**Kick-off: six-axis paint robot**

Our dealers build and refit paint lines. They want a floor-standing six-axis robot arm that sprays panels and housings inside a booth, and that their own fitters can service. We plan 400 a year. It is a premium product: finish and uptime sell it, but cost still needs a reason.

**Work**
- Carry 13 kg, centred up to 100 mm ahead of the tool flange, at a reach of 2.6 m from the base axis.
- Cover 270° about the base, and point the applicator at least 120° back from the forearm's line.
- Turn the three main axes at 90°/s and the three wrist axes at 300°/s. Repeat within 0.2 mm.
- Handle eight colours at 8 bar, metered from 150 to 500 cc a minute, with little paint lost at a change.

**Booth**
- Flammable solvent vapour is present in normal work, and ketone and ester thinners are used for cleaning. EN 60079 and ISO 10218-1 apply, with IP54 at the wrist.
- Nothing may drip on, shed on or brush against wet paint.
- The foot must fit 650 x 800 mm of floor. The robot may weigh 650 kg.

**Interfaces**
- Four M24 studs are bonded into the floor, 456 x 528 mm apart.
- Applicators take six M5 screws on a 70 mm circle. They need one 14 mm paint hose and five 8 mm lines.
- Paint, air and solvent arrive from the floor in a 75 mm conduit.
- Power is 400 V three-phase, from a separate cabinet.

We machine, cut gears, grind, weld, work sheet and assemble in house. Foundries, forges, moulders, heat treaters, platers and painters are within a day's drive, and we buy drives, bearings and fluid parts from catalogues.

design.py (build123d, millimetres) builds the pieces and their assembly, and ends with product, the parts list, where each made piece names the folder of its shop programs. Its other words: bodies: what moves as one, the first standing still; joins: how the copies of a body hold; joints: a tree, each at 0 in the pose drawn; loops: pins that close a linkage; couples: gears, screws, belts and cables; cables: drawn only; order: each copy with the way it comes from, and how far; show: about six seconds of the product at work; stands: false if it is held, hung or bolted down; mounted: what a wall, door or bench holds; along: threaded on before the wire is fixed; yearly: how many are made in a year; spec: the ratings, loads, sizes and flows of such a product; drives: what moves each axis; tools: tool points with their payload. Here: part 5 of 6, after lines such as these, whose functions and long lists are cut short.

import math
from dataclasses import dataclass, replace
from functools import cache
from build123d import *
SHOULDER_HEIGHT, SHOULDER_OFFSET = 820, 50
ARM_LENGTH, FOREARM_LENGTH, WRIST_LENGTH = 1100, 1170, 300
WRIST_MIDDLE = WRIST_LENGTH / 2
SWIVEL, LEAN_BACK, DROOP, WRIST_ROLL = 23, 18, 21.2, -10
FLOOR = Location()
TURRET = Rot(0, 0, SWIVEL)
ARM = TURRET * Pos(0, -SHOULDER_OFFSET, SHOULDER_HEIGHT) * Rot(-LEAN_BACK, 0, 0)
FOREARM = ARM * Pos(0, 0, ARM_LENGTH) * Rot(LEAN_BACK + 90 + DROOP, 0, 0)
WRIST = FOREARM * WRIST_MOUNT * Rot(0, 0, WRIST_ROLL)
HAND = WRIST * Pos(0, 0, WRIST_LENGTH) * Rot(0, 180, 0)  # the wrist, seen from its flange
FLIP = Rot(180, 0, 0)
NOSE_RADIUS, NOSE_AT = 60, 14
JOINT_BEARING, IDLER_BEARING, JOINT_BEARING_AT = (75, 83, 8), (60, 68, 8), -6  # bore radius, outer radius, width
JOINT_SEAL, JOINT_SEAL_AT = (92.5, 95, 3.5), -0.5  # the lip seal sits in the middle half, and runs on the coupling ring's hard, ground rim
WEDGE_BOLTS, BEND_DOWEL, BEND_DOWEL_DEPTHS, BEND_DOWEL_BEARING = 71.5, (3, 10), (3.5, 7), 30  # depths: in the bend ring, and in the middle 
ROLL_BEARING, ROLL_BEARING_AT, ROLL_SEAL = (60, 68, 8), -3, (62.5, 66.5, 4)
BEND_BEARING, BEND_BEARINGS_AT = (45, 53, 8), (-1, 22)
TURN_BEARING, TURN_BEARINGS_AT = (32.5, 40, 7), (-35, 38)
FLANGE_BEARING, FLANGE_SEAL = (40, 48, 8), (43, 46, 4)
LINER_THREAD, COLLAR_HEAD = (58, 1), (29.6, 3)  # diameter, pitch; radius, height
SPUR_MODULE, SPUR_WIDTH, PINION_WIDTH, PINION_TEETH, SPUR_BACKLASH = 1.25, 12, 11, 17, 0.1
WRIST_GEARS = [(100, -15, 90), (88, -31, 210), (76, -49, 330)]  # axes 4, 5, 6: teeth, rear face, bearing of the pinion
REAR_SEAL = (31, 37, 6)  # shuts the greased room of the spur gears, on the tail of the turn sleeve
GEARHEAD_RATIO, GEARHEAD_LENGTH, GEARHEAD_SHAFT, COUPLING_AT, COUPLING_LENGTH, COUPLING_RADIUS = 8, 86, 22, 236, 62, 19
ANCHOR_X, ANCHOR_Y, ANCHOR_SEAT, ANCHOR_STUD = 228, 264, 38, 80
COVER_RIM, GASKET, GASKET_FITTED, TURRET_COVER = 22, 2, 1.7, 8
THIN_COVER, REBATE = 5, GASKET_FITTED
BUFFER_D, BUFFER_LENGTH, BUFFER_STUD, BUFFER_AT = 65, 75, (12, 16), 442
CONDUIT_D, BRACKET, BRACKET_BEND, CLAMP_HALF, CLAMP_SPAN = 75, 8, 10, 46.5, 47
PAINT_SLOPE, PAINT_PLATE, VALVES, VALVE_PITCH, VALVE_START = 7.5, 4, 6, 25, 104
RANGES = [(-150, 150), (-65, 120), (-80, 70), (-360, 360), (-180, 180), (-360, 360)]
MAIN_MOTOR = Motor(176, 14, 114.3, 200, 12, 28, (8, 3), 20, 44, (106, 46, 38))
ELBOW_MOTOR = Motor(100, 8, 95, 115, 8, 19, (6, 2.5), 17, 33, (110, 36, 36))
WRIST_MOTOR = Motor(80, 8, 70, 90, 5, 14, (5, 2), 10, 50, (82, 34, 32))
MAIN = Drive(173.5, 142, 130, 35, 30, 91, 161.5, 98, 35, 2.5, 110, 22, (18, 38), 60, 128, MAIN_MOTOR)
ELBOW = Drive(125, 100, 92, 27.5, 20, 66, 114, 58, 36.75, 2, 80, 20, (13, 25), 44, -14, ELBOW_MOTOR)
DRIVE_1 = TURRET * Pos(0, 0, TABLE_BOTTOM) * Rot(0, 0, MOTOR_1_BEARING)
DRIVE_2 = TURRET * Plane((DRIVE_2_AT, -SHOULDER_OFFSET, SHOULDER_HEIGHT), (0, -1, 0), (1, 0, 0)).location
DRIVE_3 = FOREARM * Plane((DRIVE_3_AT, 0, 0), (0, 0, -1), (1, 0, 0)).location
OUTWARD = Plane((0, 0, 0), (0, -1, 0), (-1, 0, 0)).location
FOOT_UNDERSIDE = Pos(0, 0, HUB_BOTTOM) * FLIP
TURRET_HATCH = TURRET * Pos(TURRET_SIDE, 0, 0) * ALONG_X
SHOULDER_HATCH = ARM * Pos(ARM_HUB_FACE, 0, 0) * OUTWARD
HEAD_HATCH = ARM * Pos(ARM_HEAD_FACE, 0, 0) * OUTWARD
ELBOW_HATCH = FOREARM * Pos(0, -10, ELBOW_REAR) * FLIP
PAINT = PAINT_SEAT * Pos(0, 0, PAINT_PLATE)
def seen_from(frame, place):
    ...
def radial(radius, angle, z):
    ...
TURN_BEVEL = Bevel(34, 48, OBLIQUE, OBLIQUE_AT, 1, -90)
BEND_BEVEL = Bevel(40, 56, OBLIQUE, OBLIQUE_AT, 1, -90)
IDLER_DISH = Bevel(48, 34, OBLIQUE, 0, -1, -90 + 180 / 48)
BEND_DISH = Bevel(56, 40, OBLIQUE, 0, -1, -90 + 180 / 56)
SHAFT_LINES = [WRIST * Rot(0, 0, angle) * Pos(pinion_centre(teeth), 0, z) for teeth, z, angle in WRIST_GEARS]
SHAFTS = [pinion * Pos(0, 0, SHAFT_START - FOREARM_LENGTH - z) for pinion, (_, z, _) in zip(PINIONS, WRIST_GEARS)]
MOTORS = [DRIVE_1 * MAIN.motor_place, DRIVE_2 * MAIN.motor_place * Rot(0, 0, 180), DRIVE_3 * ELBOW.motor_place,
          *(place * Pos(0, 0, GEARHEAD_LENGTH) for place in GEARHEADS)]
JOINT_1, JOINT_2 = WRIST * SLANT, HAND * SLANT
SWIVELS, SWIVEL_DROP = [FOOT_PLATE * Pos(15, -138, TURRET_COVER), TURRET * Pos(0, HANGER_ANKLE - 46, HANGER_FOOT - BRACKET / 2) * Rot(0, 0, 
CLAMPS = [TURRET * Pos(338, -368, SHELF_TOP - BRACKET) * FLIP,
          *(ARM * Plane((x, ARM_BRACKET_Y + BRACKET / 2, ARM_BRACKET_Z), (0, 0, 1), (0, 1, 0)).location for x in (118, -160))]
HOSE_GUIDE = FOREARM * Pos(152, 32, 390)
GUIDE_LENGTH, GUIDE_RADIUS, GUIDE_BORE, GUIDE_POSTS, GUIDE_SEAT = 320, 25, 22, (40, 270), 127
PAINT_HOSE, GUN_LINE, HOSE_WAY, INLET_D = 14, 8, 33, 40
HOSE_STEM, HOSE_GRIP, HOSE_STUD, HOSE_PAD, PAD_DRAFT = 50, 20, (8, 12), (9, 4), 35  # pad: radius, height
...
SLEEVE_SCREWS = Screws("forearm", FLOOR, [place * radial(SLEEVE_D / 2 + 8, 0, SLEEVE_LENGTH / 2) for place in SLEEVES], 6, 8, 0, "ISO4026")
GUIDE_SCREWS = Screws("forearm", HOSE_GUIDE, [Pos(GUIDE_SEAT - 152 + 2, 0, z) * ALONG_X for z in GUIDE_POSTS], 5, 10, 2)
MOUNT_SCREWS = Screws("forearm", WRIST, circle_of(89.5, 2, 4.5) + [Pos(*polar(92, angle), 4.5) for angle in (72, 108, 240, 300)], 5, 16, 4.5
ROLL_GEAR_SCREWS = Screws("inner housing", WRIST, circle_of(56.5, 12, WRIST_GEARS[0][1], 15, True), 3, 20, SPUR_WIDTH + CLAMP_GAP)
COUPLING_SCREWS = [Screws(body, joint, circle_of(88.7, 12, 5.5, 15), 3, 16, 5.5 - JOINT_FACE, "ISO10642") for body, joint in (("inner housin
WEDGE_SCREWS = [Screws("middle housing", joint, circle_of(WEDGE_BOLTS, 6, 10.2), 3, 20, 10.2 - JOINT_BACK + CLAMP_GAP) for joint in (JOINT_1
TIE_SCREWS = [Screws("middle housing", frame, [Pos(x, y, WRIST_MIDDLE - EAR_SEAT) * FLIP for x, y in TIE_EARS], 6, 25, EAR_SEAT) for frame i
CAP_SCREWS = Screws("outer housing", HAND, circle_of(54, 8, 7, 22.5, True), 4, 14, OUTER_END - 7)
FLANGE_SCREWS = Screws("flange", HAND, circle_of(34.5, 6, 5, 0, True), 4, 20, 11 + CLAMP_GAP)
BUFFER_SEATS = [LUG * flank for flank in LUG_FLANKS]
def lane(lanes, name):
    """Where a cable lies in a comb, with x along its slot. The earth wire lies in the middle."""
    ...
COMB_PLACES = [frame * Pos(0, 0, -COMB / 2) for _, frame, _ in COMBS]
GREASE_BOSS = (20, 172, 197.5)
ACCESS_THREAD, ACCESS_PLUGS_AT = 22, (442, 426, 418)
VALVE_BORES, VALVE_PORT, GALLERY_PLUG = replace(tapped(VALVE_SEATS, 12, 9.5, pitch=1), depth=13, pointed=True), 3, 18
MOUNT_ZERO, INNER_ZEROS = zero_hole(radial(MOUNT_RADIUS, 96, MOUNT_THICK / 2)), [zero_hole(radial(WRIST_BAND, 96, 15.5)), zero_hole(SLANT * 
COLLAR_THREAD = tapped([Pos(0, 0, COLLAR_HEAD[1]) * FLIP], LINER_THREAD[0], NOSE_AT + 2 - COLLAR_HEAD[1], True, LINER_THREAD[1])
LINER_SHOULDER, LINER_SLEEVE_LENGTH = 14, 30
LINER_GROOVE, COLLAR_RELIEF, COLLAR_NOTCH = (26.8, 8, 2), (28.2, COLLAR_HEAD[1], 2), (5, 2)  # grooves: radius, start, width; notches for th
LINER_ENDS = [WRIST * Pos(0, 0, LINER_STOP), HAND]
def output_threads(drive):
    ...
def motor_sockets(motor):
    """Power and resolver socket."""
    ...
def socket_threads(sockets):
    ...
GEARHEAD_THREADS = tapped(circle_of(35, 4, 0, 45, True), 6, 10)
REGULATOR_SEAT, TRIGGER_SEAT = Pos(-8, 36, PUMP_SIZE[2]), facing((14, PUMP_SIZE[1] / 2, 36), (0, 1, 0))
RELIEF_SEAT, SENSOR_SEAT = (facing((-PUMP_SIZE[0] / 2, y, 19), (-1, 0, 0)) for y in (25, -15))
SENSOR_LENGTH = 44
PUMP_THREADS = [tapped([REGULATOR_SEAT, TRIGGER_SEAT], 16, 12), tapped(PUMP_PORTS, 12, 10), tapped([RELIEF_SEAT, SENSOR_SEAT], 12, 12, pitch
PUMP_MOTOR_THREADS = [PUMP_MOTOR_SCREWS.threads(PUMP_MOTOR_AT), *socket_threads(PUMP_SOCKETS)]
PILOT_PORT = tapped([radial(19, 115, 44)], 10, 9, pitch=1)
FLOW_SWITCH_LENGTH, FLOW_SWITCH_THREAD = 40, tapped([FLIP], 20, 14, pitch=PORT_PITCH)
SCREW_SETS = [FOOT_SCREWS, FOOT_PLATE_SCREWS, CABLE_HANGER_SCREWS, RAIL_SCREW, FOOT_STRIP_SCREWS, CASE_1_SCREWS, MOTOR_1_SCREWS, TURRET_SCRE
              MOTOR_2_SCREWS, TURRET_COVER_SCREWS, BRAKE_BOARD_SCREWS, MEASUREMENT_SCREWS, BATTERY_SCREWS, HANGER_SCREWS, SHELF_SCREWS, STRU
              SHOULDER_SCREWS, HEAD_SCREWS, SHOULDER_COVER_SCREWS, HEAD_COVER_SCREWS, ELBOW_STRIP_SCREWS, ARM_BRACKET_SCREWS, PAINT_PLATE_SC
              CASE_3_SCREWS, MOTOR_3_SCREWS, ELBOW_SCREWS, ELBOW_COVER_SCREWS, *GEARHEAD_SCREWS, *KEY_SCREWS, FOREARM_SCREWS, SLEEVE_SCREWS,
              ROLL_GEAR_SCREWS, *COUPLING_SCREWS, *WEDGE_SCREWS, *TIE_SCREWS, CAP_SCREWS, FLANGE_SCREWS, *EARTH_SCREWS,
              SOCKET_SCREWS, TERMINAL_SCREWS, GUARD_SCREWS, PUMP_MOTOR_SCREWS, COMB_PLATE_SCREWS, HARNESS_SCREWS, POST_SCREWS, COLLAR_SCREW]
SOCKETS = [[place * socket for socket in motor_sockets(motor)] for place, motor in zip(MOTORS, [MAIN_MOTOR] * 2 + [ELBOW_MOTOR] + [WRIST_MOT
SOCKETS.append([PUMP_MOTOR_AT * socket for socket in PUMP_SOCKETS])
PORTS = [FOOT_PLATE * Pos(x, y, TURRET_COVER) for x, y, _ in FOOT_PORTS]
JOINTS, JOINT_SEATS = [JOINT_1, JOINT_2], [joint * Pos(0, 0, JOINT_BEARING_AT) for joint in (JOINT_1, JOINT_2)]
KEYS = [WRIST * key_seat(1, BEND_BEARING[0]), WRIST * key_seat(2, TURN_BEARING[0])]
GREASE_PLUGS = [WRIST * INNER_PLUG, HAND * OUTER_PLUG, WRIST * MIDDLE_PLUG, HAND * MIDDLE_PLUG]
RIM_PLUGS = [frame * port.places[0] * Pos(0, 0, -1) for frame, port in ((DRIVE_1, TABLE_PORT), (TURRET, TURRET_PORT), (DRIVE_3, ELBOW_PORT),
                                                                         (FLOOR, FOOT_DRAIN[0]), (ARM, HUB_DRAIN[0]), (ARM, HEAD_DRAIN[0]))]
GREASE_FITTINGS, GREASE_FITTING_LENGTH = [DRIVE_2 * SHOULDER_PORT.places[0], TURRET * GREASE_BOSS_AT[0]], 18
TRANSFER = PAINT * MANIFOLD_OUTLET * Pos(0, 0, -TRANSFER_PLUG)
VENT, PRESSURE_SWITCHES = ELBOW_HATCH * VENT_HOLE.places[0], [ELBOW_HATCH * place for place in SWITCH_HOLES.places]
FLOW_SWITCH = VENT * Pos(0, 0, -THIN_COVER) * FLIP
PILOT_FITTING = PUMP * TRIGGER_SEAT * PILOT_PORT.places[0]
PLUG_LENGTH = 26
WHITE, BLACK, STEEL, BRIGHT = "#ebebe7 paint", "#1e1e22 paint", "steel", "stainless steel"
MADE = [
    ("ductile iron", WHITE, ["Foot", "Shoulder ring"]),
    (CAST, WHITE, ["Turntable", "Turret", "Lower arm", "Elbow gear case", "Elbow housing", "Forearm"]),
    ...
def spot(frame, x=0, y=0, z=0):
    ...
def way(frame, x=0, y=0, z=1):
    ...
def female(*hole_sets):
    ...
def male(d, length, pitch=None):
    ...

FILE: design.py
def bought(name, finish, material, grams, threads=None, **more):
    return {"bought": name, "finish": finish, "material": material, "grams": grams, **({"threads": threads} if threads else {}), **more}


def reducer_parts(size, name, drive, grams):
    return {f"{size} reducer {part}": bought(name, STEEL, "steel", g, female(output_threads(drive)) if part == "output" else None)
            for part, g in zip(("case", "output", "bearing", "gear"), grams)}


def motor_parts(size, name, motor, grams):
    return {f"{size} motor {part}": bought(name, finish, "steel", g, female(*socket_threads(motor_sockets(motor))) if part == "resolver" else None)
            for part, finish, g in zip(("stator", "rotor", "brake", "resolver"), ("black paint", STEEL, "dark grey paint", "aluminium"), grams)}

def bearing_parts(name, bearing, grams):
    return {f"{name} bearing {ring}": bought(f"thin-section four-point ball bearing {2 * bearing[0]:g}x{2 * bearing[1]:g}x{bearing[2]}", STEEL, "steel", grams / 2)
            for ring in ("inner", "outer")}


PIECES = {
    **{name: {"folder": name.lower().replace(" ", "_"), "material": material, "finish": finish} for material, finish, names in MADE for name in names},
    **{name: {"folder": name.lower().replace(" ", "_"), "material": "FR4", "finish": "green plastic"} for name in ("Brake release board", "Measurement board")},
    **{s.name: {"bought": f"{s.standard} M{s.d}x{s.length}", "finish": BRIGHT if s.standard == "ISO7380" else "zinc steel"} for s in SCREW_SETS},
    **reducer_parts("Main", "hollow two-stage cycloidal reducer 35:1, 2800 N m, with main bearings and centre gear", MAIN, (16500, 29000, 1700, 6500)),
    **reducer_parts("Elbow", "hollow two-stage cycloidal reducer 36.75:1, 980 N m, with main bearings and centre gear", ELBOW, (5800, 10200, 1000, 1500)),
    **motor_parts("Main", "AC servo motor 400 V 4 kW, 19 N m, with short shaft, 24 V brake, resolver and PTC 130 C", MAIN_MOTOR, (11000, 4200, 2600, 700)),
    **motor_parts("Elbow", "AC servo motor 400 V 2 kW, 6.4 N m, with short shaft, 24 V brake, resolver and PTC 130 C", ELBOW_MOTOR, (3900, 1400, 800, 250)),
    **motor_parts("Wrist", (GEARMOTOR := "AC servo motor 400 V 750 W, 2.4 N m, with planetary gearbox 8:1, 24 V brake, resolver and PTC 130 C"), WRIST_MOTOR, (1700, 700, 500, 200)),
    "Gearhead case": bought(GEARMOTOR, "aluminium", "steel", 1500, female(GEARHEAD_THREADS)),
    "Gearhead output": bought(GEARMOTOR, STEEL, "steel", 600),
    **bearing_parts("Roll", ROLL_BEARING, 160), **bearing_parts("Bend", BEND_BEARING, 120), **bearing_parts("Turn", TURN_BEARING, 70),
    **bearing_parts("Joint", JOINT_BEARING, 200), **bearing_parts("Idler", IDLER_BEARING, 160), **bearing_parts("Flange", FLANGE_BEARING, 110),
    **{f"Pinion bearing {ring}": bought("sealed deep-groove ball bearing 6001-2RS, 12x28x8", STEEL, "steel", grams) for ring, grams in (("inner", 7), ("outer", 15))},
    "Needle bearing": bought("needle roller bearing NK 15/20, 15x23x20", STEEL, "steel", 27),
    "Main tube seal": bought("shaft seal DIN 3760 70x85x8", "black rubber", "rubber FKM", 25),
    "Elbow tube seal": bought("shaft seal DIN 3760 55x70x8", "black rubber", "rubber FKM", 20),
    **{f"{name} seal": bought(f"spring-energised rotary lip seal {2 * bore:g}x{2 * rim:g}x{width:g}, polyimide-filled PTFE with a stainless spring", "black plastic", "PTFE", grams,
                              flexible=True)
       for name, (bore, rim, width), grams in (("Rear", REAR_SEAL, 13), ("Roll", ROLL_SEAL, 12), ("Joint", JOINT_SEAL, 10), ("Flange", FLANGE_SEAL, 6))},
    "Liner cuff": bought("PTFE bellows 38x52 with plain cuffs, pitch 3, wall 0.4, 345 long when free", "grey plastic", "PTFE", 55),
    "Liner seal": bought("O-ring 53.5x1.5 of perfluoroelastomer FFKM, for ketone and ester thinners", "black rubber", "rubber FFKM", 0.6),
    "Liner ferrule": bought("crimp ferrule for hose 52", BRIGHT, "stainless steel", 10),
    "Transfer seal": bought("O-ring 13.5x1.5 of perfluoroelastomer FFKM, for ketone and ester thinners", "black rubber", "rubber FFKM", 0.2),
    "Gallery plug": {"bought": f"ISO2338 {GALLERY}x{GALLERY_PLUG}", "finish": BRIGHT, "material": "stainless steel"},
    "Anchor stud": {"bought": f"ROD M24x{ANCHOR_STUD}"},
    "Anchor nut": {"bought": "ISO4032 M24"},
    "Anchor washer": {"bought": "ISO7089 M24"},
    "Shoulder washer": bought("hardened washer ISO 7089 13x24x2.5, 300 HV", "zinc steel", "steel", 6.3),
    "Head washer": bought("hardened washer EN 14399-6 13x24x3, 300 HV", "zinc steel", "steel", 7),
    "Case washer": bought("hardened washer EN 14399-6 13x24x3, 300 HV", "zinc steel", "steel", 7),
    "Turret washer": bought("hardened washer ISO 7089 10.5x20x2, 300 HV", "zinc steel", "steel", 3.6),
    "Elbow washer": bought("hardened washer ISO 7089 8.4x16x1.6, 300 HV", "zinc steel", "steel", 1.8),
    "Elbow dowel": {"bought": "ISO2338 8x20"},
    "Turret dowel": {"bought": "ISO2338 8x20"},
    "Forearm dowel": {"bought": "ISO2338 8x30"},
    **{f"{name} diamond pin": bought(f"hardened and ground dowel pin {d}x{length} with press-fit shank and diamond head", STEEL, "steel", grams)
       for name, d, length, grams in (("Turret", 8, 20, 6.3), ("Elbow", 8, 20, 6.3), ("Forearm", 8, 30, 8), ("Bend", *BEND_DOWEL, 0.5))},
    "Mount dowel": {"bought": "ISO2338 5x16"},
    "Middle dowel": {"bought": "ISO2338 8x20"},
    "Bend dowel": {"bought": f"ISO2338 {BEND_DOWEL[0]}x{BEND_DOWEL[1]}"},
    "Zero pin": {"bought": "ISO2338 4x16"},
    **{f"{name} pin": bought("hardened dowel pin ISO 8734 4x20", STEEL, "steel", 2) for name in ("Pinion", "Stub")},
    "Standoff": {"bought": f"STANDOFF M3x{STANDOFF}"},
    "Seat washer": bought("spherical washer DIN 6319 C 10.5", STEEL, "steel", 5),
    "Bend key": bought("parallel key DIN 6885-3 A 5x3x20", STEEL, "steel", 2),
    "Turn key": bought("parallel key DIN 6885-3 A 5x3x12", STEEL, "steel", 1),
    "Bend circlip": bought("flat-wire retaining clip 88x96x1.4", "blackened steel", "spring steel", 13, flexible=True),
    "Turn circlip": bought("flat-wire retaining clip 63x71x1.4", "blackened steel", "spring steel", 9, flexible=True),
    "Stop pin": bought("hardened dowel pin ISO 8734 25x50", STEEL, "steel", 190),
    "Stop buffer": bought("polyurethane stop buffer 65x75, 95 Shore A, on a steel plate with stud M12", "black rubber", "TPU", 370, male(*BUFFER_STUD)),
    "Buffer cap": bought("push-on cap of polyamide for buffer 65x75, wall 1", "black plastic", "PA6", 22),
    "Harness clamp": bought("pipe ring 62 on a stem with stud M8", "zinc steel", "steel", 85, male(8, 12)),
    "Comb spacer": bought("spacer sleeve 6.4x12x12", "zinc steel", "steel", 8),
    "Earth lug": bought("crimp ring terminal M6 for earth wires", "zinc steel", "copper", 2),
    "Power socket": bought("sealed modular power socket with flange gasket, size 24 B, 690 V, keyed: 9 poles of 40 A, 18 of 16 A, and earth", "grey paint", "aluminium", 380),
    "Terminal block": bought("spring terminal block, 12 poles, 24 V 16 A, with flanges", "grey plastic", "PA6", 40),
    "Purge socket": bought("sealed circular signal socket, 8 poles, keyed", "blue plastic", "brass", 20, male(12, TURRET_COVER, PORT_PITCH)),
    "Signal socket": bought("sealed circular signal socket, 12 poles, keyed", BRIGHT, "brass", 50, male(16, TURRET_COVER, PORT_PITCH)),
    "Power plug": bought("circular motor plug with brake poles, 630 V 30 A, keyed", "orange plastic", "brass", 45, male(16, 8)),
    "Resolver plug": bought("circular signal plug, 8 poles, keyed", "green plastic", "brass", 20, male(12, 8)),
    "Purge inlet": bought("push-in air fitting M12", BRIGHT, "brass", 18, male(12, 10, PORT_PITCH)),
    "Purge valve": bought("purge exhaust valve M20x1.5, spring-loaded", BRIGHT, "stainless steel", 130, male(20, 16, PORT_PITCH)),
    "Purge flow switch": bought("air flow switch 150 l/min with two contacts and terminals, 24 V", "black plastic", "PA6", 50, female(FLOW_SWITCH_THREAD)),
    "Purge pressure switch": bought("differential pressure switch 50 Pa, 24 V", "black plastic", "PA6", 45, male(10, THIN_COVER, 1)),
    "Button plunger": bought("sealed spring-return push plunger M10, on an O-ring of FFKM", BRIGHT, "stainless steel", 10, male(10, 12.8)),
    "Battery pack": bought("lithium primary battery pack 3.6 V 7.2 Ah, intrinsically safe, potted with its fuse and limiting resistor", "blue plastic", "ABS", 85),
    "Conduit swivel": bought((HOLDER := "swivelling holder for conduit 75, with a sliding or a gripping ring"), "blackened steel", "steel", 65, male(16, 8, PORT_PITCH)),
    "Conduit fairlead": bought(HOLDER, "black plastic", "PA6", 165),
    "Conduit holder": bought(HOLDER, "black plastic", "PA6", 230),
    "Conduit clamp half": bought("barrel clamp half for conduit 75", "black plastic", "PA6", 165),
    "Hose ring": bought("hinged pipe ring 30, lined with ribbed polyamide, on a stem with stud M8 and lock nut", "blackened steel", "steel", 60, male(*HOSE_STUD)),
    "Hose grommet": bought("turned sleeve of polyamide 33x40x104, for a press fit", "black plastic", "PA6", 48),
    "Guide cuff": bought("turned end cuff of polyamide for tube 50, for a press fit", "black plastic", "PA6", 47),
    "Inspection plug": bought("screw plug M12", "zinc steel", "steel", 22, male(12, 8)),
    "Gauge plug": bought("hexagon screw plug M8x1", BRIGHT, "stainless steel", 8, male(8, 6, 1)),
    "Thread cap": bought("screw-in protective cap M12", "black plastic", "PA6", 5, male(12, 10)),
    "Grease plug": bought("screw plug M6", BRIGHT, "stainless steel", 1, male(6, 6)),
    "Rim plug": bought("screw plug DIN 906 M10x1", BRIGHT, "stainless steel", 4, male(10, 8, 1)),
    "Grease fitting": bought("push-in fitting M10x1 for grease hose 8", BRIGHT, "brass", 16, male(10, 8, 1)),
    "Access plug": bought("screw plug DIN 906 M22x1.5", WHITE, "steel", 26, male(ACCESS_THREAD, 10, PORT_PITCH)),
    "Colour valve": bought("air-piloted colour change valve M12x1, with a stainless nose and PTFE cone", "#14384e paint", "aluminium", 50, male(12, 8, 1)),
    "Paint pump": bought((GEAR_PUMP := "paint metering gear pump 3 cc, 20 bar, with spigot, keyed shaft, bypass and gauge ports"), BRIGHT, "stainless steel", 4500, female(*PUMP_THREADS)),
    "Pump rotor": bought(GEAR_PUMP, BRIGHT, "stainless steel", 130),
    "Pump coupling": bought("Oldham coupling 32x32 with PEEK disc, keyed bores 12 and 14, 10 N m", "aluminium", "aluminium", 55),
    "Relief valve": bought("paint relief valve cartridge M12x1, set to 10 bar, 1 l/min, with a PTFE seat", BRIGHT, "stainless steel", 70, male(12, 10, 1)),
    "Paint pressure sensor": bought("flush pressure transmitter M12x1, 0 to 25 bar, 4 to 20 mA, intrinsically safe, with a keyed plug", BRIGHT, "stainless steel", 70, male(12, 10, 1)),
    "Pump motor case": bought((PUMP_MOTOR := "AC servo motor 400 V 100 W, 0.32 N m, with sealed planetary gearbox 15:1, resolver and PTC 130 C"), "black paint", "steel", 1300,
                              female(*PUMP_MOTOR_THREADS)),
    "Pump motor output": bought(PUMP_MOTOR, STEEL, "steel", 200),
    "Regulator body": bought("air-piloted paint pressure regulator", "chrome", "stainless steel", 500, male(16, 10)),
    "Regulator bonnet": bought("air-piloted paint pressure regulator", "#3c8fc8 paint", "aluminium", 130),
    "Trigger valve": bought("air-piloted paint trigger valve M16, 20 bar", "black plastic", "acetal", 180, male(16, 10) + female(PILOT_PORT)),
    "Pilot fitting": bought("push-in air fitting M10x1", BRIGHT, "stainless steel", 40, male(10, 7, 1)),
    "Hose elbow": bought("swivel hose elbow M12", BRIGHT, "stainless steel", 70, male(12, 8)),
}
for hatch in ("Foot", "Turret", "Shoulder", "Head", "Elbow"):
    PIECES[f"{hatch} gasket"]["flexible"] = True
PIECES["Tool flange"]["threads"] = female(COLLAR_THREAD)
PIECES["Liner collar"]["threads"] = [{"male": True, "d": LINER_THREAD[0], "pitch": LINER_THREAD[1], "from": [0, 0, sum(COLLAR_RELIEF[1:])], "to": [0, 0, LINER_SHOULDER]}]


def copies(name, *numbers):
    return [f"{name}-{k}" for k in numbers]


def first(name, count):
    return copies(name, *range(1, count + 1))


def one(*names):
    return [f"{name}-1" for name in names]


def screw_copies(screws):
    before = sum(len(s.places) for s in SCREW_SETS[:SCREW_SETS.index(screws)] if s.name == screws.name)
    return first(screws.name, before + len(screws.places))[before:]


# ---------------------------------------------------------------- Bodies and joints

MOTOR_UNITS = [("Main", 1), ("Main", 2), ("Elbow", 1), ("Wrist", 1), ("Wrist", 2), ("Wrist", 3)]
WRIST_AXES, IN_SHAFT = ("Roll", "Bend", "Turn"), ("Wrist pinion", "Pinion pin", "Spline stub", "Stub pin")


def unit(axis, part):
    size, number = MOTOR_UNITS[axis - 1]
    return f"{size} {part}-{number}"


def motor_case(axis):
    return [unit(axis, f"motor {part}") for part in ("stator", "brake", "resolver")] + [f"Gearhead case-{axis - 3}"] * (axis > 3)


def plugs(axis):
    return [f"Power plug-{axis}", f"Resolver plug-{axis}"]


def reducer_shell(axis):
    size, number = MOTOR_UNITS[axis - 1]
    return [unit(axis, "reducer case"), *copies(f"{size} reducer bearing", 2 * number - 1, 2 * number)]


def dowel_pair(name):
    return one(f"{name} dowel", f"{name} diamond pin")


def liner_end(k):
    return [("Liner sleeve-1", "Liner collar-1")[k - 1], f"Liner cuff-{k}", f"Liner ferrule-{k}"]


def drive_shell(axis):
    return motor_case(axis) + plugs(axis) + (reducer_shell(axis) + [unit(axis, "tube seal"), f"Rim plug-{axis}"] if axis <= 3 else [])


BODIES = {
    "foot": one("Foot", "Main reducer output"),
    "turret": one("Turntable", "Turret", "Shoulder ring", "Shoulder gear case", "Turret gasket", "Turret cover", "Brake release board", "Measurement board", "Battery pack",
                  "Button guard", "Hose hanger", "Hose shelf", "Harness bracket", "Stop post")
    + drive_shell(1) + drive_shell(2) + dowel_pair("Turret") + first("Standoff", 8) + first("Button plunger", 7) + first("Conduit clamp half", 2) + first("Shoulder buffer", 2)
    + ["Conduit swivel-2"] + first("Turret washer", 11) + first("Case washer", 11) + first("Grease fitting", 2),
    "lower arm": one("Lower arm", "Shoulder gasket", "Shoulder cover", "Head gasket", "Head cover", "Elbow index strip", "Arm bracket", "Paint plate", "Manifold", "Paint pump",
                     "Regulator body", "Regulator bonnet", "Trigger valve", "Pilot fitting", "Transfer tube", "Elbow reducer output", "Gallery plug", "Pump motor case",
                     "Pump lantern", "Relief valve", "Paint pressure sensor", "Gauge plug", "Hose ring")
    + ["Main reducer output-2"] + first("Colour valve", 2 * VALVES) + first("Hose elbow", 3) + copies("Conduit clamp half", 3, 4, 5, 6) + plugs(7)
    + first("Shoulder washer", 12) + first("Head washer", 9) + first("Transfer seal", 2) + first("Access plug", 6) + first("Harness clamp", 2) + first("Elbow buffer", 2)
    + copies("Rim plug", 5, 6),
    "forearm": one("Elbow housing", "Elbow gear case", "Elbow gasket", "Elbow cover", "Purge valve", "Motor plate", "Forearm", "Inspection plug", "Hose guide", "Guide cuff",
                   "Hose grommet", "Purge flow switch", "Mount dowel", "Mount ring", "Zero pin", "Roll seal", "Rear seal", "Roll bearing outer", "Stop pin", "Comb plate", "Thread cap")
    + [name for axis in (3, 4, 5, 6) for name in drive_shell(axis)] + dowel_pair("Forearm") + first("Seat washer", 4) + first("Eccentric sleeve", 3) + ["Hose ring-2"]
    + first("Pinion bearing outer", 3) + first("Needle bearing", 3) + first("Purge pressure switch", 2) + first("Comb spacer", 2) + dowel_pair("Elbow") + first("Elbow washer", 12),
    "inner housing": one("Inner housing", "Roll gear", "Roll bearing inner", "Seal track", "Bearing spacer", "Joint bearing outer", "Joint shim", "Coupling ring", "Grease plug")
    + first("Bend bearing outer", 2),
    "middle housing": one("Bend ring", "Clamp ring") + dowel_pair("Bend") + copies("Grease plug", 3, 4)
    + [name for piece in ("Middle half", "Middle dowel", "Joint seal", "Joint bearing inner", "Idler bearing outer") for name in first(piece, 2)],
    "outer housing": one("Outer housing", "Flange bearing outer", "Flange seal", "Bearing cap") + ["Joint bearing outer-2", "Joint shim-2", "Coupling ring-2", "Grease plug-2"],
    "flange": one("Tool flange", "Flange gear", "Flange shim", "Flange bearing inner") + liner_end(2),
    "bend sleeve": one("Bend sleeve", "Bend shim", "Bend key", "Bend circlip") + first("Bend bearing inner", 2) + first("Turn bearing outer", 2),
    "turn sleeve": one("Turn sleeve", "Turn shim", "Turn key", "Turn circlip", "Liner seal") + first("Turn bearing inner", 2) + liner_end(1),
    "gear 5": one("Bend gear"),
    "gear 6": one("Turn gear"),
    "pump": one("Pump motor output", "Pump coupling", "Pump rotor"),
    "fairlead": one("Conduit fairlead"),
    "conduit holder": one("Conduit holder"),
    **{f"idler {k}": [f"Idler-{k}", f"Idler shim-{k}", f"Idler bearing inner-{k}"] for k in (1, 2)},
    **{f"gear {k}": [unit(k, "reducer gear")] for k in (1, 2, 3)},
    **{f"rotor {k}": [unit(k, "motor rotor")] + [unit(k, "pinion")] * (k <= 3) for k in range(1, 7)},
    **{f"shaft {k + 3}": [f"{name} shaft-1", *(f"{piece}-{k}" for piece in ("Gearhead output", "Shaft coupling", "Pinion bearing inner", *IN_SHAFT))]
       for k, name in enumerate(WRIST_AXES, 1)},
}
for link, lug in zip(LINKS, first("Earth lug", 4)):
    BODIES[link].append(lug)
COMB_COPIES = [copy for name in ("Foot", "Shoulder", "Elbow") for copy in first(f"{name} comb", 2)]
for (link, _, _), comb in zip(COMBS, COMB_COPIES):
    BODIES[link].append(comb)
for screw_set in SCREW_SETS:
    BODIES[screw_set.body] += screw_copies(screw_set)

POSE = (SWIVEL, -LEAN_BACK, LEAN_BACK + DROOP, WRIST_ROLL, 0, 0)


def hinge(name, on, moves, frame):
    return {"name": name, "type": "hinge", "on": on, "moves": moves, "at": spot(frame), "axis": way(frame)}


def main_axis(number, on, moves, frame):
    return {**hinge(f"axis {number}", on, moves, frame), "range": [end - POSE[number - 1] for end in RANGES[number - 1]]}


def wheel(name, on, frame):
    return hinge(name, on, name, frame)


def geared(follows, drive, ratio, *between, **more):
    return {"follows": follows, "drive": drive, "ratio": ratio, "between": list(between), **more}


STAGES = [(1, "turret", DRIVE_1, MAIN, 1), (2, "turret", DRIVE_2, MAIN, -1), (3, "forearm", DRIVE_3, ELBOW, 1)]
HINGES = [
    main_axis(1, "foot", "turret", DRIVE_1), main_axis(2, "turret", "lower arm", DRIVE_2), main_axis(3, "lower arm", "forearm", DRIVE_3),
    main_axis(4, "forearm", "inner housing", WRIST), main_axis(5, "inner housing", "middle housing", JOINT_1),
    {**hinge("second oblique", "middle housing", "outer housing", JOINT_2 * FLIP), "range": [POSE[4] - end for end in RANGES[4][::-1]]},
    main_axis(6, "outer housing", "flange", HAND * Pos(0, 0, NOSE_AT) * FLIP),
    *(wheel(f"gear {k}", on, frame * Pos(0, 0, drive.gear[0])) for k, on, frame, drive, _ in STAGES),
    *(wheel(f"rotor {k}", "turret" if k < 3 else "forearm", place) for k, place in enumerate(MOTORS, 1)),
    *(wheel(f"shaft {k}", "forearm", line) for k, line in enumerate(SHAFT_LINES, 4)),
    wheel("bend sleeve", "inner housing", WRIST), wheel("turn sleeve", "inner housing", WRIST),
    wheel("idler 1", "inner housing", JOINT_1), wheel("idler 2", "outer housing", JOINT_2 * FLIP),
    *(wheel(f"gear {k + 4}", "forearm", WRIST * Pos(0, 0, WRIST_GEARS[k][1])) for k in (1, 2)),
    wheel("pump", "lower arm", PUMP_MOTOR_AT),
    {**wheel("fairlead", "foot", SWIVELS[0]), "slack": True}, {**wheel("conduit holder", "turret", SWIVELS[1]), "slack": True},
]
COUPLES = [
    *(geared(f"gear {k}", f"axis {k}", sign * drive.ratio, unit(k, "reducer gear"), unit(k, "reducer output"), unit=True) for k, _, _, drive, sign in STAGES),
    *(geared(f"rotor {k}", f"gear {k}", -drive.teeth / drive.pinion, unit(k, "pinion"), unit(k, "reducer gear")) for k, _, _, drive, _ in STAGES),
    geared("second oblique", "axis 5", -1, "Coupling ring-2", "Coupling ring-1"),
    geared("bend sleeve", "axis 5", BEND_DISH.teeth / BEND_BEVEL.teeth, "Bend sleeve-1", "Bend ring-1"),
    geared("idler 2", "axis 6", TURN_BEVEL.teeth / IDLER_DISH.teeth, "Idler-2", "Flange gear-1"),
    geared("idler 1", "idler 2", 1, "Idler-1", "Idler-2"),
    geared("turn sleeve", "idler 1", IDLER_DISH.teeth / TURN_BEVEL.teeth, "Turn sleeve-1", "Idler-1"),
    *(geared(f"shaft {k + 4}", drive, -WRIST_GEARS[k][0] / PINION_TEETH, f"Wrist pinion-{k + 1}", f"{WRIST_AXES[k]} gear-1") for k, drive in enumerate(("axis 4", "gear 5", "gear 6"))),
    *(geared(f"rotor {k}", f"shaft {k}", GEARHEAD_RATIO, unit(k, "motor rotor"), f"Gearhead output-{k - 3}", unit=True) for k in (4, 5, 6)),
]
PRESSED = [
    *zip(first("Buffer cap", 2), first("Stop buffer", 2)),
    *((unit(k, "pinion"), unit(k, "motor rotor")) for k in (1, 2, 3)),
    *zip([unit(k, "tube seal") for k in (1, 2, 3)], one("Turntable", "Shoulder gear case", "Elbow gear case")),
    one("Stop post", "Turntable"), one("Stop pin", "Elbow gear case"), *((buffer, "Lower arm-1") for buffer in first("Elbow buffer", 2)), one("Gallery plug", "Manifold"),
    *zip(COMB_COPIES, [unit(1, "reducer output"), *one("Harness bracket") * 2, *first("Harness clamp", 2), "Comb plate-1"]),
    *((dowel, "Turntable-1") for dowel in dowel_pair("Turret")), *((dowel, "Elbow housing-1") for dowel in dowel_pair("Forearm")),
    one("Elbow diamond pin", "Elbow gear case"),
    *((standoff, "Turret cover-1") for standoff in first("Standoff", 8)),
    *((f"{part}-{k}", f"{name} shaft-1") for k, name in enumerate(WRIST_AXES, 1) for part in IN_SHAFT),
    *((f"{part}-{k}", f"{seat}-{k}") for k in (1, 2, 3)
      for part, seat in (("Pinion bearing inner", "Wrist pinion"), ("Needle bearing", "Eccentric sleeve"), ("Pinion pin", "Wrist pinion"), ("Stub pin", "Spline stub"))),
    *((f"Idler bearing inner-{k}", f"Idler-{k}") for k in (1, 2)),
    *((f"{name} bearing inner-{k}", f"{name} sleeve-1") for name in ("Bend", "Turn") for k in (1, 2)),
    *zip(first("Joint seal", 2), first("Middle half", 2)), *((dowel, "Middle half-1") for dowel in first("Middle dowel", 2)),
    *((dowel, "Bend ring-1") for dowel in dowel_pair("Bend")),
    one("Liner seal", "Turn sleeve"), one("Rear seal", "Forearm"), one("Zero pin", "Mount ring"),
    one("Mount dowel", "Forearm"), one("Roll seal", "Mount ring"), one("Flange seal", "Bearing cap"), one("Guide cuff", "Hose guide"), one("Hose grommet", "Forearm"),
]


# ---------------------------------------------------------------- Order of assembly


def listed(names):
    return [names if names[0] == "@" or names[-1].isdigit() else f"{names}-1"] if isinstance(names, str) else names


def put(names, frame, travel=60):
    """A step that brings copies in against the z of a frame, or along it if travel is negative."""
    return {"put": listed(names), "from": way(frame, z=math.copysign(1, travel)), "travel": abs(travel)}


def fasten(screws, travel=None):
    ways = {}
    for name, place in zip(screw_copies(screws), screws.at()):
        ways.setdefault(tuple(round(v, 3) + 0 for v in way(place)), (place, []))[1].append(name)
    return [put(names, place, travel or screws.length + 5) for place, names in ways.values()]


def led_in(names, frame, *moves, **more):
    """A step of several moves in a frame, listed from the place outward."""
    return {"put": listed(names), "path": [way(frame, *move) for move in moves], **more}


def group(name, start, *steps):
    return {"group": name, "steps": [{"put": listed(start)}, *steps]}


def fitted(name, frame, travel, start, *steps):
    """A group that is built aside, and then put in."""
    return group(name, start, *steps), put(f"@{name}", frame, travel)


def rings(name, number=1):
    return [f"{name} bearing inner-{number}", f"{name} bearing outer-{number}"]


def whole_reducer(axis):
    return reducer_shell(axis) + [unit(axis, "reducer output"), unit(axis, "reducer gear")]


def motor_group(axis):
    end = unit(axis, "pinion") if axis <= 3 else f"Shaft coupling-{axis - 3}"
    return group(f"motor {axis}", motor_case(axis) + [unit(axis, "motor rotor")] + [f"Gearhead output-{axis - 3}"] * (axis > 3),
                 put(end, MOTORS[axis - 1], -40), *(fasten(KEY_SCREWS[axis - 4]) if axis > 3 else ()),
                 put(plugs(axis), SOCKETS[axis - 1][0], 20))


def each(names, places, travel=60):
    return [put(name, place, travel) for name, place in zip(names, places)]


def combed(number, travel=30):
    return put(COMB_COPIES[number], COMB_PLACES[number], travel)


def plugged(number):
    return put(f"Rim plug-{number}", RIM_PLUGS[number - 1], 20)


def earthed(number):
    return put(f"Earth lug-{number}", EARTH_POINTS[number - 1], 30), *fasten(EARTH_SCREWS[number - 1], 30)


def closed(name, hatch, screws):
    return put(f"{name} gasket", hatch), put(f"{name} cover", hatch), *fasten(screws)


def clamped(number):
    return *(put(f"Conduit clamp half-{2 * number + k}", CLAMPS[number], 20) for k in (1, 2)), *fasten(CLAMP_SCREWS[number])


def drive_line(k):
    """The ball bearing is pressed on by its inner ring. Each line goes singly into the mounted forearm."""
    line = SHAFT_LINES[k - 1]
    return fitted(f"drive line {k}", line, 950, f"Eccentric sleeve-{k}", put(f"Needle bearing-{k}", line, 30), put(f"Wrist pinion-{k}", line, 90), put(rings("Pinion", k), line, -40),
                  put(f"{WRIST_AXES[k - 1]} shaft", line, -40), put(f"Spline stub-{k}", line, -40), put([f"Pinion pin-{k}", f"Stub pin-{k}"], SHAFTS[k - 1] * radial(0, 90, 0), 25))


def oblique_joint(k, ring):
    joint = JOINTS[k - 1]
    return (put(ring, joint), put(rings("Joint", k), joint), put(f"Joint shim-{k}", joint), put(f"Coupling ring-{k}", joint), *fasten(COUPLING_SCREWS[k - 1]),
            *fitted(f"middle half {k}", joint, 60, f"Idler-{k}", put(f"Idler shim-{k}", joint, -30), put(rings("Idler", k), joint, -30), put(f"Middle half-{k}", joint),
                    put(f"Joint seal-{k}", joint, -30)),
            *fasten(WEDGE_SCREWS[k - 1]))


def crimped(k, *more):
    sleeve, *cuff = liner_end(k)
    return group(f"liner end {k}", sleeve, *(put(part, LINER_ENDS[k - 1], 40) for part in cuff), *more)


ORDER = [
    {"put": one("Foot")}, *(put(first(f"Anchor {name}", 4), FLOOR, 70) for name in ("stud", "washer", "nut")),
    put("Foot index strip", radial(0, -98, 0)), *fasten(FOOT_STRIP_SCREWS), *fasten(COLLAR_SCREW), *each(first("Stop buffer", 2), BUFFER_SEATS, 25),
    *each(first("Buffer cap", 2), BUFFER_SEATS, 80), plugged(4),
    motor_group(1), motor_group(2), motor_group(3), motor_group(4), motor_group(5), motor_group(6),
    group("turret", "Turret", put("Shoulder ring", DRIVE_2, -60), *fasten(RING_SCREWS), put(first("Shoulder buffer", 2), DRIVE_2, -60),
          led_in(whole_reducer(2), TURRET, (150, 0, 0), (0, 20, -11), (400, 0, 0)),
          led_in("Shoulder gear case", TURRET, (120, 0, 0), (0, 30, -11), (300, 0, 0), turn={"at": spot(DRIVE_2), "axis": way(DRIVE_2), "angle": 12}),
          put(first("Case washer", 11), DRIVE_2, 330), *fasten(CASE_2_SCREWS, 430), put(["Main tube seal-2", "Grease fitting-1"], DRIVE_2, 330),
          led_in("Grease fitting-2", TURRET, (0, -60, 0), (280, 0, 0)), plugged(2)),
    *fitted("turntable", FLOOR, 120, "Turntable", put("Stop post", FLOOR, -70), *fasten(POST_SCREWS), put(whole_reducer(1), FLOOR, -100), *fasten(CASE_1_SCREWS),
            put("Main tube seal", FLOOR), plugged(1), *earthed(2), put("@motor 1", FLOOR), *fasten(MOTOR_1_SCREWS),
            put(dowel_pair("Turret"), FLOOR), put("@turret", FLOOR, 250), put(first("Turret washer", 11), FLOOR, -30), *fasten(TURRET_SCREWS)),
    *fasten(FOOT_SCREWS), *earthed(1), combed(0, -110),
    # Motor 2 passes over motor 1 and through the hatch. With it out, motor 1 lifts and leaves the same way, so the turret stays on for a change of either
    led_in("@motor 2", TURRET, (50, 0, 0), (0, 120, 0), (320, 0, 0)), put([name for k, name in enumerate(screw_copies(MOTOR_2_SCREWS)) if k != 1], DRIVE_2, 330),
    led_in(screw_copies(MOTOR_2_SCREWS)[1], TURRET, (160, 0, 0), (200, 110, 0)),
    group("harness bracket", "Harness bracket", combed(1), combed(2, -30)), led_in("@harness bracket", TURRET, (10, 0, 0), (0, 20, 0), (320, 0, 0)),
    *(led_in(name, TURRET, (30, 0, 0), (0, hand * 30, 0), (320, 0, 0)) for name, hand in zip(screw_copies(HARNESS_SCREWS), (-1, 1))),
    *fitted("lower arm", DRIVE_2, -100, "Lower arm", put(first("Elbow buffer", 2), DRIVE_2), plugged(5), plugged(6)),
    put(first("Shoulder washer", 12), DRIVE_2, -180), *fasten(SHOULDER_SCREWS), led_in("Earth lug-3", ARM, (-30, 0, 0), (0, 30, -30), (-200, 0, 0)), *fasten(EARTH_SCREWS[2], 230),
    *fitted("harness clamp 1", DRIVE_2, -230, "Harness clamp-1", combed(3)),
    group("harness clamp 2", "Harness clamp-2", combed(4)), led_in("@harness clamp 2", ARM, (-30, 0, 0), (0, -30, 0), (-200, 0, 0)),
    *fitted("elbow", DRIVE_3, 100, "Elbow gear case", put(whole_reducer(3), DRIVE_3, -80), *fasten(CASE_3_SCREWS), put("Stop pin", DRIVE_3, -40),
            put("Elbow tube seal", DRIVE_3), plugged(3), *earthed(4), put("@motor 3", DRIVE_3), *fasten(MOTOR_3_SCREWS),
            put(first("Comb spacer", 2), DRIVE_3), *fitted("comb plate", DRIVE_3, 200, "Comb plate", combed(5)), *fasten(COMB_PLATE_SCREWS),
            put(dowel_pair("Elbow"), DRIVE_3), put("Elbow housing", DRIVE_3, 220), put(first("Elbow washer", 12), DRIVE_3, -30), *fasten(ELBOW_SCREWS)),
    # The head's washers are wider than its plugged holes, and come in by the hatch
    led_in(first("Head washer", 9), ARM, (-40, 0, 0), (0, 0, -130), (-200, 0, 0)),
    *fasten(HEAD_SCREWS, 210), put(first("Access plug", 6), DRIVE_3, -60), put(dowel_pair("Forearm"), FOREARM),
    *fitted("wrist drives", FOREARM, 280, "Motor plate", *(step for k in range(3) for step in (put(f"@motor {k + 4}", FOREARM, -100), *fasten(GEARHEAD_SCREWS[k])))),
    *fitted("forearm", FOREARM, 100, "Forearm", put("Mount dowel", FOREARM), put("Rear seal", FOREARM, 80), put("Inspection plug", FOREARM * INSPECTION), put("Hose grommet", FOREARM * HOSE_INLET, 120)),
    put(first("Seat washer", 4), FOREARM, 160), *fasten(FOREARM_SCREWS, 200), *(step for k in (1, 2, 3) for step in drive_line(k)), *fasten(SLEEVE_SCREWS),
    group("sleeves", "Turn sleeve", put("Turn shim", WRIST, -110), put(rings("Turn", 2), WRIST, -110), put("Bend sleeve", WRIST, -120), put(rings("Turn"), WRIST, -40),
          put("Bend shim", WRIST, -100), put(rings("Bend", 2), WRIST, -100), put("Bearing spacer", WRIST, -100), put(rings("Bend"), WRIST, -80)),
    group("mount", "Mount ring", put("Roll seal", WRIST), put("Zero pin", WRIST * MOUNT_ZERO.places[0])),
    *fitted("wrist root", WRIST, 80, "Inner housing", put("Seal track", WRIST, -40), put("@mount", WRIST, -40), put(rings("Roll"), WRIST, -40), put("@sleeves", WRIST, -80),
            put("Bend key", KEYS[0]), put("Roll gear", WRIST, -70), *fasten(ROLL_GEAR_SCREWS), put("Bend gear", WRIST, -70), put("Bend circlip", WRIST, -40),
            put("Turn key", KEYS[1]), put("Turn gear", WRIST, -40), put("Turn circlip", WRIST, -20)),
    *(led_in(name, WRIST, (0, 0, 22), (hand * 40, 0, 0)) for name, hand in zip(screw_copies(MOUNT_SCREWS), (1, -1))), put(screw_copies(MOUNT_SCREWS)[2:], WRIST, 170),
    group("bend ring", "Bend ring", put(dowel_pair("Bend"), JOINT_1, 20)), *oblique_joint(1, "@bend ring"), put(first("Middle dowel", 2), WRIST),
    group("cap", "Bearing cap", put("Flange seal", HAND)),

    *fitted("hand", WRIST, 60, "Outer housing", put(rings("Flange"), HAND, -30), put("Flange shim", HAND, 160), put("Flange gear", HAND, 160), put("Tool flange", HAND, -30),
            *fasten(FLANGE_SCREWS), put("@cap", HAND, -30), *fasten(CAP_SCREWS), *oblique_joint(2, "Clamp ring")),
    *fasten(TIE_SCREWS[0]), *fasten(TIE_SCREWS[1]),
    crimped(1, put("Liner seal", WRIST, -20)), crimped(2), put(["@liner end 1", "@liner end 2"], WRIST, 380), *each(first("Grease plug", 4), GREASE_PLUGS),
    put("Power socket", POWER_SOCKET_AT), *fasten(SOCKET_SCREWS), put("Foot gasket", FOOT_UNDERSIDE),
    *fitted("foot plate", FOOT_UNDERSIDE, 40, "Foot plate", put(one("Signal socket", "Purge socket", "Purge inlet"), FOOT_UNDERSIDE),
            put("Terminal block", FLOOR), *fasten(TERMINAL_SCREWS)),
    *fasten(FOOT_PLATE_SCREWS), put(one("Conduit swivel", "Conduit fairlead"), FOOT_UNDERSIDE),
    put("Cable hanger", FOOT_UNDERSIDE, 30), *fasten(CABLE_HANGER_SCREWS), put("Cable rail", OUTWARD, 220), *fasten(RAIL_SCREW),
    put("Turret gasket", TURRET_HATCH),
    *fitted("turret cover", TURRET_HATCH, 80, "Turret cover", put(first("Standoff", 8), TURRET_HATCH), put(first("Button plunger", 7), TURRET_HATCH),
            put(one("Brake release board", "Measurement board", "Battery pack"), TURRET_HATCH, -40),
            *fasten(BRAKE_BOARD_SCREWS), *fasten(MEASUREMENT_SCREWS), *fasten(BATTERY_SCREWS)),
    *fasten(TURRET_COVER_SCREWS), put("Button guard", TURRET_HATCH), *fasten(GUARD_SCREWS),
    *closed("Shoulder", SHOULDER_HATCH, SHOULDER_COVER_SCREWS), *closed("Head", HEAD_HATCH, HEAD_COVER_SCREWS), put("Gauge plug", HEAD_HATCH),
    put("Thread cap", FOREARM * LIFTING_BOSS), put("Elbow gasket", ELBOW_HATCH),
    *fitted("elbow cover", ELBOW_HATCH, 60, "Elbow cover", put("Purge valve", VENT), put(["Purge flow switch-1", *first("Purge pressure switch", 2)], VENT, -20)),
    *fasten(ELBOW_COVER_SCREWS),
    put("Elbow index strip", ELBOW_STRIP_SCREWS.frame * radial(0, -21, 0)), *fasten(ELBOW_STRIP_SCREWS),
    group("pump drive", "Pump lantern", put(one("Pump motor case", "Pump motor output"), PUMP_MOTOR_AT), *fasten(PUMP_MOTOR_SCREWS), put(plugs(7), PUMP_MOTOR_AT), put("Pump coupling", PAINT)),
    *fitted("paint equipment", PAINT, 190, "Paint plate", put("@pump drive", PAINT, 190), put(one("Paint pump", "Pump rotor"), PAINT), *fasten(PUMP_SCREWS),
            *fitted("transfer tube", TRANSFER, -30, "Transfer tube", put("Transfer seal-1", TRANSFER, -10), put("Transfer seal-2", TRANSFER, 10)),
            *fitted("manifold", TRANSFER, -260, "Manifold", put("Gallery plug", TRANSFER, -30)), *fasten(MANIFOLD_SCREWS),
            *(put(first("Colour valve", k + VALVES)[k:], PAINT * VALVE_SEATS[k]) for k in (0, VALVES)),
            put(one("Regulator body", "Regulator bonnet"), PAINT), put("Trigger valve", PUMP * TRIGGER_SEAT), put("Pilot fitting", PILOT_FITTING),
            put(one("Relief valve", "Paint pressure sensor"), PUMP * RELIEF_SEAT)),
    *fasten(PAINT_PLATE_SCREWS), put(first("Hose elbow", 3), PAINT),
    put("Hose shelf", TURRET_HATCH), *fasten(SHELF_SCREWS), *fitted("hose hanger", STRUT_SCREW.at()[0], 60, "Hose hanger", put(["Conduit swivel-2", "Conduit holder-1"], SWIVELS[1])),
    *fasten(HANGER_SCREWS), *fasten(STRUT_SCREW), put("Arm bracket", DRIVE_2), *fasten(ARM_BRACKET_SCREWS), *(step for k in range(len(CLAMPS)) for step in clamped(k)),
    put("Hose guide", DRIVE_3), *fasten(GUIDE_SCREWS), put("Guide cuff", FOREARM), *each(first("Hose ring", 2), HOSE_RINGS, 20),
]


# ---------------------------------------------------------------- Cables and hoses


def on(body, frame, *points):
    return [(body, Vector(spot(frame, *point))) for point in points]


def cable(d, finish, corners):
    """A cable along corners (body, point), each rounded to four diameters where the legs allow."""
    legs = [b[1] - a[1] for a, b in zip(corners, corners[1:])]
    turns = [0, *(math.tan(math.radians(a.get_angle(b)) / 2) for a, b in zip(legs, legs[1:])), 0]
    stations = [(*corners[0], legs[0])]
    for k, (body, point) in enumerate(corners[1:-1], 1):
        reach = turns[k] * min(4 * d, *(0.97 * legs[i].length / (turns[i] + turns[i + 1] + 1e-9) for i in (k - 1, k)))
        stations += [(body, point + legs[i].normalized() * (side * reach), legs[i]) for i, side in ((k - 1, -1), (k, 1))][:1 + (reach > 0.5)]
    stations.append((*corners[-1], legs[-1]))
    return {"d": d, "finish": finish, "through": [[body, [round(v, 2) for v in point], [round(v, 4) for v in leg.normalized()]] for body, point, leg in stations]}


def hose(d, finish, *stations):
    """A hose through stations (body, frame, point, direction)."""
    return {"d": d, "finish": finish, "through": [[body, spot(frame, *point), way(frame, *Vector(direction).normalized())] for body, frame, point, direction in stations]}


def gripped(number, name, *heights):
    """Corners on the line of a cable's lane in a comb."""
    body, frame, lanes = COMBS[number]
    return on(body, frame * lane(lanes, name), *((0, 0, z) for z in heights))


def up_the_turret(name, level, rise):
    """From a level in the foot's pocket through reducer 1, with a bow of slack, to so far above the harness bracket."""
    x, y, _ = lane(FOOT_LANES, name).position
    return on("foot", FLOOR, (x, y, level), (x, y, 565)) + on("turret", TURRET, (x + 12, y + 42, 750)) + gripped(1, name, -45, rise)


def in_window(across, height, depth):
    """From a pole of the power socket straight in through its window."""
    return on("foot", POWER_SOCKET_AT, (height, across, SOCKET_BACK), (height, across, -depth))


def from_socket(name, across, height, depth, level, rise):
    return in_window(across, height, depth) + up_the_turret(name, level, rise)


def from_port(name, port, level, rise):
    return on("foot", PORTS[port], (0, 0, -TURRET_COVER), (0, 0, PORTS[port].position.Z - level)) + up_the_turret(name, level, rise)


def over_the_bracket(name, corners):
    """On from the top of the harness bracket, and down to the line of axis 2."""
    low = gripped(2, name, lane(SHOULDER_LANES, name).position.X - 62)
    return corners + [("turret", Vector(low[0][1].X, low[0][1].Y, corners[-1][1].Z))] + low


def through_shoulder(name, rise=30):
    return gripped(2, name, 20) + gripped(3, name, lane(SHOULDER_LANES, name).position.X - HARNESS_CLAMPS[0].position.Z, rise)


def through_elbow(name, end):
    x, y, _ = lane(ELBOW_LANES, name).position
    return gripped(4, name, -30, 30) + on("lower arm", ARM, (x - 358, y, ARM_LENGTH - x)) + gripped(5, name, -16, end)


def into_plug(axis, socket, *approach):
    """Corners in the motor's frame, counted from the end of the plug, which points along y; the pump's point along z."""
    frame, body = (*MOTORS, PUMP_MOTOR_AT)[axis - 1], "turret" if axis < 3 else "forearm" if axis < 7 else "lower arm"
    return on(body, frame * Pos(seen_from(frame, SOCKETS[axis - 1][socket] * Pos(0, 0, PLUG_LENGTH)).position), *approach, (0, 0, 0))


BOARD_PLUGS = {**{f"resolver {k}": (19 * place - 57, 30) for place, k in enumerate((2, 1, 7, 6, 5, 4, 3))}, "bus": (-20, -32), "battery": (45, -32)}
BRAKE_PLUG, BOARD_PLUG_HEIGHT = (0, -20), 7
LOOP_REACH, LOOP_BACK, LOOP_BOTTOM = 30, 170, 630


def from_board(plug, reach, pole=0):
    return on("turret", MEASUREMENT_BOARD_AT * Pos(pole, 0), *((*BOARD_PLUGS[plug], z) for z in (1.6 + BOARD_PLUG_HEIGHT, reach)))


def up_the_arm(name, end):
    return through_shoulder(name) + through_elbow(name, end) * (name in ELBOW_LANES[1])


def power_cable(axis, start, end, *approach):
    name = f"power {axis}"
    corners = from_socket(name, *start)
    if axis > 2:
        corners = over_the_bracket(name, corners) + up_the_arm(name, end)
    return cable(CABLE_D[name], "orange rubber", corners + into_plug(axis, 0, *approach))


def service_loop(name, y, rise):
    """A bight that hangs from the measurement board, so that the turret cover comes 250 off with its plugs in."""
    plug = seen_from(TURRET, MEASUREMENT_BOARD_AT * Pos(*BOARD_PLUGS[name], LOOP_REACH)).position
    return from_board(name, LOOP_REACH) + on("turret", TURRET, (plug.X, plug.Y, LOOP_BOTTOM), (LOOP_BACK, y, LOOP_BOTTOM), (LOOP_BACK, y, rise))


def pump_loop(aside, reach):
    """A bight up the arm and back to the pump's motor, so that the paint plate comes off with its plugs in."""
    return (aside, 60, -16), (aside, -reach, 4), (0, -reach, 22), (0, 0, 22)


def resolver_cable(axis, loop, reach, end, *approach):
    name = f"resolver {axis}"
    corners = service_loop(name, *loop)
    if axis > 2:
        corners += gripped(2, name, -reach) + up_the_arm(name, end)
    return cable(CABLE_D[name], "green rubber", corners + into_plug(axis, 1, *approach))


def earth_wire(number, *between):
    """From one link's earth point to the next one's; number 0 starts at the power socket."""
    ends = [on(link, point * Pos(*LUG_MOUTH), (0, 0, 0), (22, 0, 0)) for link, point in zip(LINKS, EARTH_POINTS)]
    start = ends[number - 1] if number else in_window(-49, 5, 80)
    return cable(EARTH_WIRE, "#9acd32 rubber", start + sum(between, []) + ends[number][::-1])


def in_clamp(body, number, *places):
    return [(body, CLAMPS[number], (0, y, CLAMP_HALF), (0, -1, 0)) for y in places]


def in_swivel(body, number):
    return [(body, SWIVELS[number], (0, y, SWIVEL_DROP), (0, 1, 0)) for y in (-36, 36)]


def in_hose_ring(body, number):
    return [(body, HOSE_RINGS[number], (0, y, HOSE_STEM), (0, 1, 0)) for y in (-HOSE_GRIP / 2, HOSE_GRIP / 2)]


def beside(stations, angle):
    """The stations of a line that lies on the paint hose, so many degrees round it."""
    across = Vector(0, 0, 1)
    for body, frame, point, direction in stations:
        ahead = Vector(way(frame, *direction)).normalized()
        across = (across - ahead * across.dot(ahead)).normalized()
        yield body, FLOOR, Vector(spot(frame, *point)) + across.rotate(Axis((0, 0, 0), ahead), angle) * (PAINT_HOSE + GUN_LINE) / 2, ahead


CONDUIT_MOUTH = in_clamp("lower arm", 2, -60)
THROUGH_WRIST = [("inner housing", WRIST, (0, 0, 40), (0, 0, 1)), ("middle housing", WRIST, (0, 0, WRIST_MIDDLE), (0, 0, 1))]
TO_THE_GUN = [*in_hose_ring("lower arm", 0), ("lower arm", ARM, (40, 310, 1090), (1, 0, 0)), *in_hose_ring("forearm", 1),
              ("forearm", HOSE_GUIDE, (0, 0, -60), (0, 0, 1)), ("forearm", HOSE_GUIDE, (0, 0, GUIDE_LENGTH + 10), (0, 0, 1)),
              *(("forearm", FOREARM * HOSE_INLET, (0, 0, z), (0, 0, -1)) for z in (44, -64)), ("forearm", WRIST, (0, 0, -90), (0, 0, 1)),
              *THROUGH_WRIST, ("outer housing", HAND, (0, 0, 46), (0, 0, -1)), ("outer housing", HAND, (0, 0, 4), (0, 0, -1))]

# Rails, all from the controller's cabinet, which is left out:
#   3 x 400 V from seven servo drives, at the power socket: motors 1 and 2 (10 A, 30 A peak, 4 x 2.5 mm2) and motor 3 (6 A, 17 A peak, 4 x 1.5 mm2) on three modules
#     of 40 A; motors 4 to 6 (2 A, 6 A peak) and the pump's (0.4 A), with 4 x 0.75 mm2, on two of 16 A. Each orange cable carries its motor's earth and two brake cores.
#     The drives limit the currents.
#   Protective earth, at the power socket's frame: a wire of 4 mm2 runs on to a screw of its own in foot, turret, lower arm and elbow.
#   24 V 4 A for the brakes, on the socket's sixth module: the cabinet's brake contactor feeds all six through the brake release board's diodes; a button frees one,
#     while the enable button is held too. Each brake has its own fuse, and a 40 V suppressor that ends its current in 40 ms. The six outputs run back in the black
#     cable, and meet the orange cables' brake cores at the terminal block.
#   24 V 0.3 A, at the signal socket, fused on the board: the measurement board excites and reads the seven resolvers (green cables) and sends them on an RS-485 pair.
#   Each winding has a PTC of 130 C, on two more cores of its green cable. The board chains those of motors 1 to 3 and of 4 to 7, and the grey cable takes both
#     chains to thermistor relays in the stop chain. The brakes take the load after 15 s at rest, so that no motor holds the arm for long.
#   3.6 V from the battery pack feeds the board's controller, exciter and multiplexers when the 24 V is off, through a resistor that keeps this circuit intrinsically
#     safe. It reads in pulses: 400 a second while a motor turns (5 mA), else 25 (0.3 mA).
#   The stop chain has two channels. The stop buttons, the booth door and the thermistor relays give a stop of category 1: the drives halt and hold the axes until
#     the brakes have closed, and then the motor contactors open.
#   The purge monitor has its own socket and blue cable, on intrinsically safe inputs, with one pressure switch in each channel. Its relay parts every pole of all else
#     that enters the robot: the 400 V, both feeds of the brake board, the measurement board's 24 V, the RS-485 pair and the PTC chains. It closes only after both
#     contacts of the flow switch have proved five changes of air. To free a brake without purge, a key switch in the cabinet bridges it once the booth is proved free of vapour.
#   The paint pressure sensor is fed and read through a barrier, on a blue cable in the conduit.
#   Regulator and paint valves are worked by air; their pilot lines, the lines to the pump's three elbows and ten of the twelve supply lines are laid on site
CABLES = [
    power_cable(1, (46, -1, 160, 318, 56), 0, (0, 58, 290), (0, 58, 0)),
    power_cable(2, (33, -11, 164, 319, 62), 0, (0, 62, 0)),
    power_cable(3, (-21, -12, 63, 334, 44), 36, (-60, 38, -85), (0, 38, -70), (0, 38, 0)),
    power_cable(4, (-15, 3, 85, 338, 58), 30, (0, 55, 0)),
    power_cable(5, (9, -9, 105, 346, 32), 30, (-62, 40, 4), (0, 40, 0)),
    power_cable(6, (48, 9, 121, 347, 34), 30, (-140, 42, -34), (0, 42, 0)),
    power_cable(7, (0, 1, 60, 352, 44), 0, *pump_loop(58, 150)),
    resolver_cable(1, (-16, 761), 0, 0, (-7, 25, 62), (0, 56, 0)),
    resolver_cable(2, (-41, 713), 0, 0, (0, 30, 72), (0, 35, 0)),
    resolver_cable(3, (97, 703), 47, 46, (-60, 26, -70), (0, 26, -50), (0, 26, 0)),
    resolver_cable(4, (81, 696), 24, 30, (0, 45, 0)),
    resolver_cable(5, (68, 680), 22, 30, (-84, 52, 12), (0, 52, 0)),
    resolver_cable(6, (33, 731), 75, 40, (-160, 64, -10), (0, 56, 0)),
    resolver_cable(7, (2, 764), 34, 0, *pump_loop(44, 120)),
    cable(CABLE_D["brakes"], "black rubber", on("foot", TERMINAL_BLOCK_AT, (-26, 11, 10), (-26, 35, 10)) + up_the_turret("brakes", 320, 74)
          + on("turret", TURRET, (130, 150, 965), (173, 126, 773), (198, 57, 770)) + on("turret", BRAKE_BOARD_AT, *((*BRAKE_PLUG, z) for z in (-50, -BOARD_PLUG_HEIGHT)))),
    cable(CABLE_D["brakes"], "black rubber", on("foot", TERMINAL_BLOCK_AT, (26, 11, 10), (26, 30, 10)) + on("foot", FLOOR, (100, 0, 342)) + in_window(47, -12, 127)[::-1]),
    cable(CABLE_D["bus"], "grey rubber", from_port("bus", 0, 344, 60) + on("turret", TURRET, (65, 142, 978), (110, 111, 690), (205, 49, 690)) + from_board("bus", 54)[::-1]),
    *(cable(1.6, f"{colour} rubber", on("turret", BATTERY_AT, (7 + pole, 0, 20), (7 + pole, 0, 50)) + from_board("battery", 20, pole)[::-1])
      for colour, pole in (("red", -1.25), ("black", 1.25))),
    cable(CABLE_D["purge"], "blue rubber", over_the_bracket("purge", from_port("purge", 1, 334, 66)) + up_the_arm("purge", 28)
          + on("forearm", FOREARM, (-125, -70, -40), (-60, -80, -95)) + on("forearm", FLOW_SWITCH, (0, -6, 90), (0, -6, FLOW_SWITCH_LENGTH))),
    *(cable(4, "blue rubber", on("forearm", FLOW_SWITCH, (x, 8, FLOW_SWITCH_LENGTH), (x, 8, z)) + on("forearm", switch, (0, 0, z), (0, 0, 32)))
      for switch, x, z in zip(PRESSURE_SWITCHES, (-5, 5), (56, 64))),
    earth_wire(0, on("foot", FLOOR, (-74, 80, 354))),
    earth_wire(1, on("foot", FLOOR, (-81, 52, 329)), up_the_turret("earth", 325, 82), on("turret", TURRET, (-10, 105, 1000), (-10, 95, 600))),
    earth_wire(2, on("turret", TURRET, (20, 90, 600), (195, 20, SHOULDER_HEIGHT - 15)), gripped(2, "earth", -80), through_shoulder("earth", 70), on("lower arm", ARM, (-262, -70, 204))),
    earth_wire(3, through_elbow("earth", 58), on("forearm", DRIVE_3, (0, -75, 100))),
    # From the conduit's mouth to the paint pressure sensor
    cable(5, "blue rubber", on("lower arm", CLAMPS[2], (22, -60, CLAMP_HALF - 20), (22, -235, CLAMP_HALF - 20)) + on("lower arm", PUMP * SENSOR_SEAT, (0, 0, 100), (0, 0, SENSOR_LENGTH))),
    # Grease hose of reducer 2
    cable(8, "clear", on("turret", GREASE_FITTINGS[0], (0, 0, GREASE_FITTING_LENGTH), (0, 0, GREASE_BOSS[0] - BRACKET_FOOT)) + on("turret", GREASE_FITTINGS[1], (0, 0, GREASE_FITTING_LENGTH))),
